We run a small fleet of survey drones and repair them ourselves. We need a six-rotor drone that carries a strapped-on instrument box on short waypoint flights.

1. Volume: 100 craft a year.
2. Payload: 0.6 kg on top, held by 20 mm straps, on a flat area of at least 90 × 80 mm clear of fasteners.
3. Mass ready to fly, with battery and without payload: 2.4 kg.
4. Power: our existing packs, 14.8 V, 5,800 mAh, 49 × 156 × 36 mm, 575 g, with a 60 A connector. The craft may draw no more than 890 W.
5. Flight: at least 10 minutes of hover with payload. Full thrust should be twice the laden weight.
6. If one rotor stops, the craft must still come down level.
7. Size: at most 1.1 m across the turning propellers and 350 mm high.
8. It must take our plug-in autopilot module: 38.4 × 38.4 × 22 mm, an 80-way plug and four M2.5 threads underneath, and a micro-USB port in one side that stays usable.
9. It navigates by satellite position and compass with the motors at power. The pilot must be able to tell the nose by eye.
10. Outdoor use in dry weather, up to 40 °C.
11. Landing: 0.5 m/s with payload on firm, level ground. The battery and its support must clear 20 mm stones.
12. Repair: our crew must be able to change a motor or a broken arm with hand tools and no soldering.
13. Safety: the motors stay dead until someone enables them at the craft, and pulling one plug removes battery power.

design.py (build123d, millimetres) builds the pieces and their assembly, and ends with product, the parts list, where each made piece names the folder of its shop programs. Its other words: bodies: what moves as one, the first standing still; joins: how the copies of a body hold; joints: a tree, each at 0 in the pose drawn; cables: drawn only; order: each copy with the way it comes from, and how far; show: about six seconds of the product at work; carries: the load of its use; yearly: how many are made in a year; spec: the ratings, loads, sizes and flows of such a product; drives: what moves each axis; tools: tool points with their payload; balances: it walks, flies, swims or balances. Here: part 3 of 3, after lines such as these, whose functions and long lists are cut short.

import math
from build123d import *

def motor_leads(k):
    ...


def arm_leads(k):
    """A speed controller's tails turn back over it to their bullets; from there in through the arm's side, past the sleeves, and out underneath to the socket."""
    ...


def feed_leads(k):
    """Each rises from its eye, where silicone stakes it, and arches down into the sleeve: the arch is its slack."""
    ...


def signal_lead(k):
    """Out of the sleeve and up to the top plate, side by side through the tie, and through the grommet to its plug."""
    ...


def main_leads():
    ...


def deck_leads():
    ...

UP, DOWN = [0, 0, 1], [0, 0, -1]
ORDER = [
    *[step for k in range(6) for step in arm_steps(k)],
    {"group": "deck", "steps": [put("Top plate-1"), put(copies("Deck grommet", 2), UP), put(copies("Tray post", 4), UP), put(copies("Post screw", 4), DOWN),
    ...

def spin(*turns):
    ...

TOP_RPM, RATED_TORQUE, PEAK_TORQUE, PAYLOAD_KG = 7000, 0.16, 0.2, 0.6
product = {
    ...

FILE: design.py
    "carries": [{"on": ["Tray-1"], "newtons": round(9.81 * PAYLOAD_KG)}],
    # Rails
    #   14.8 V (16.8 full), 18 A in hover, 24 A with payload: battery, XT60 (it hangs on its leads), 12 AWG pair, power board with its shunts and suppressor diode.
    #     The board bears all six peaks, 66 A; the autopilot reads the shunts and holds the sum to the XT60's 60 A and to 890 W.
    #   14.8 V, 11 A each at the peak: power board, 18 AWG pair, speed controller with 240 uF of polymer capacitors and 10 V of its own for the gates.
    #     Its board bears 15 A, and gives its heat to the bottom plate through a thermal pad. A shunt in the bridge's return, read during each pulse, holds the winding to 11 A at any duty; a blocked rotor
    #     is shut off after half a second; and by the sensor in its microcontroller it throttles back from 100 C.
    #   5.4 V, 0.9 A: the power board's 3 A regulator, six-core lead (two cores a pole, current and voltage signals), carrier board.
    #     Lead and inlet diode leave 4.9 V for the autopilot. Ports, telemetry radio and receiver each hang on a switch that limits at 0.85 A.
    # Motor n: speed controller n, three bullets, three 18 AWG leads through its arm, MR30 connector, the motor's own three leads.
    #   It has no brake or encoder; the speed controller reads the idle phase. Its signal pair goes to servo plug n.
    # Satellite receiver, compass, safety switch and its lamp: eight-core lead down the mast. Telemetry radio: four-core lead, and coaxial cable to its aerial.
    # Receiver: three-core lead to servo plug 7. Buzzer: a pair to the rear small port.
    # The pack's balance lead is for the charger only: in flight it is parked in a keeper that has no contacts.
    # The autopilot lands before the pack is empty; the pack's own board and fuse cut a short circuit or a deep discharge.
    # Stopping: the motor outputs are dead until the safety switch is held, and again once it is pressed; the radio disarms them, and pulling the XT60 cuts them off.
    "cables": [*main_leads(), *[c for k in range(6) for c in (*feed_leads(k), *arm_leads(k), *motor_leads(k), signal_lead(k))], *deck_leads()],
    "order": ORDER,
    "show": [
        {"move": spin(1, 1, 1, 1, 1, 1), "seconds": 1},
        {"move": spin(4, 4, 4, 4, 4, 4), "seconds": 1, "steady": True},
        {"move": spin(6, 6, 8, 8, 8, 6), "seconds": 1, "steady": True},
        {"move": spin(9, 8, 10, 11, 12, 10), "seconds": 1, "steady": True},
        {"move": spin(13, 10, 14, 13, 16, 12), "seconds": 1, "steady": True},
        {"move": spin(14, 11, 15, 14, 17, 13), "seconds": 1},
    ],
    "spec": {"grams": 2400, "volts": 14.8, "watts": 890, "loads": [{"on": f"Motor base-{n}", "newtons": 11, "way": UP} for n in (1, 2, 3)]},
}
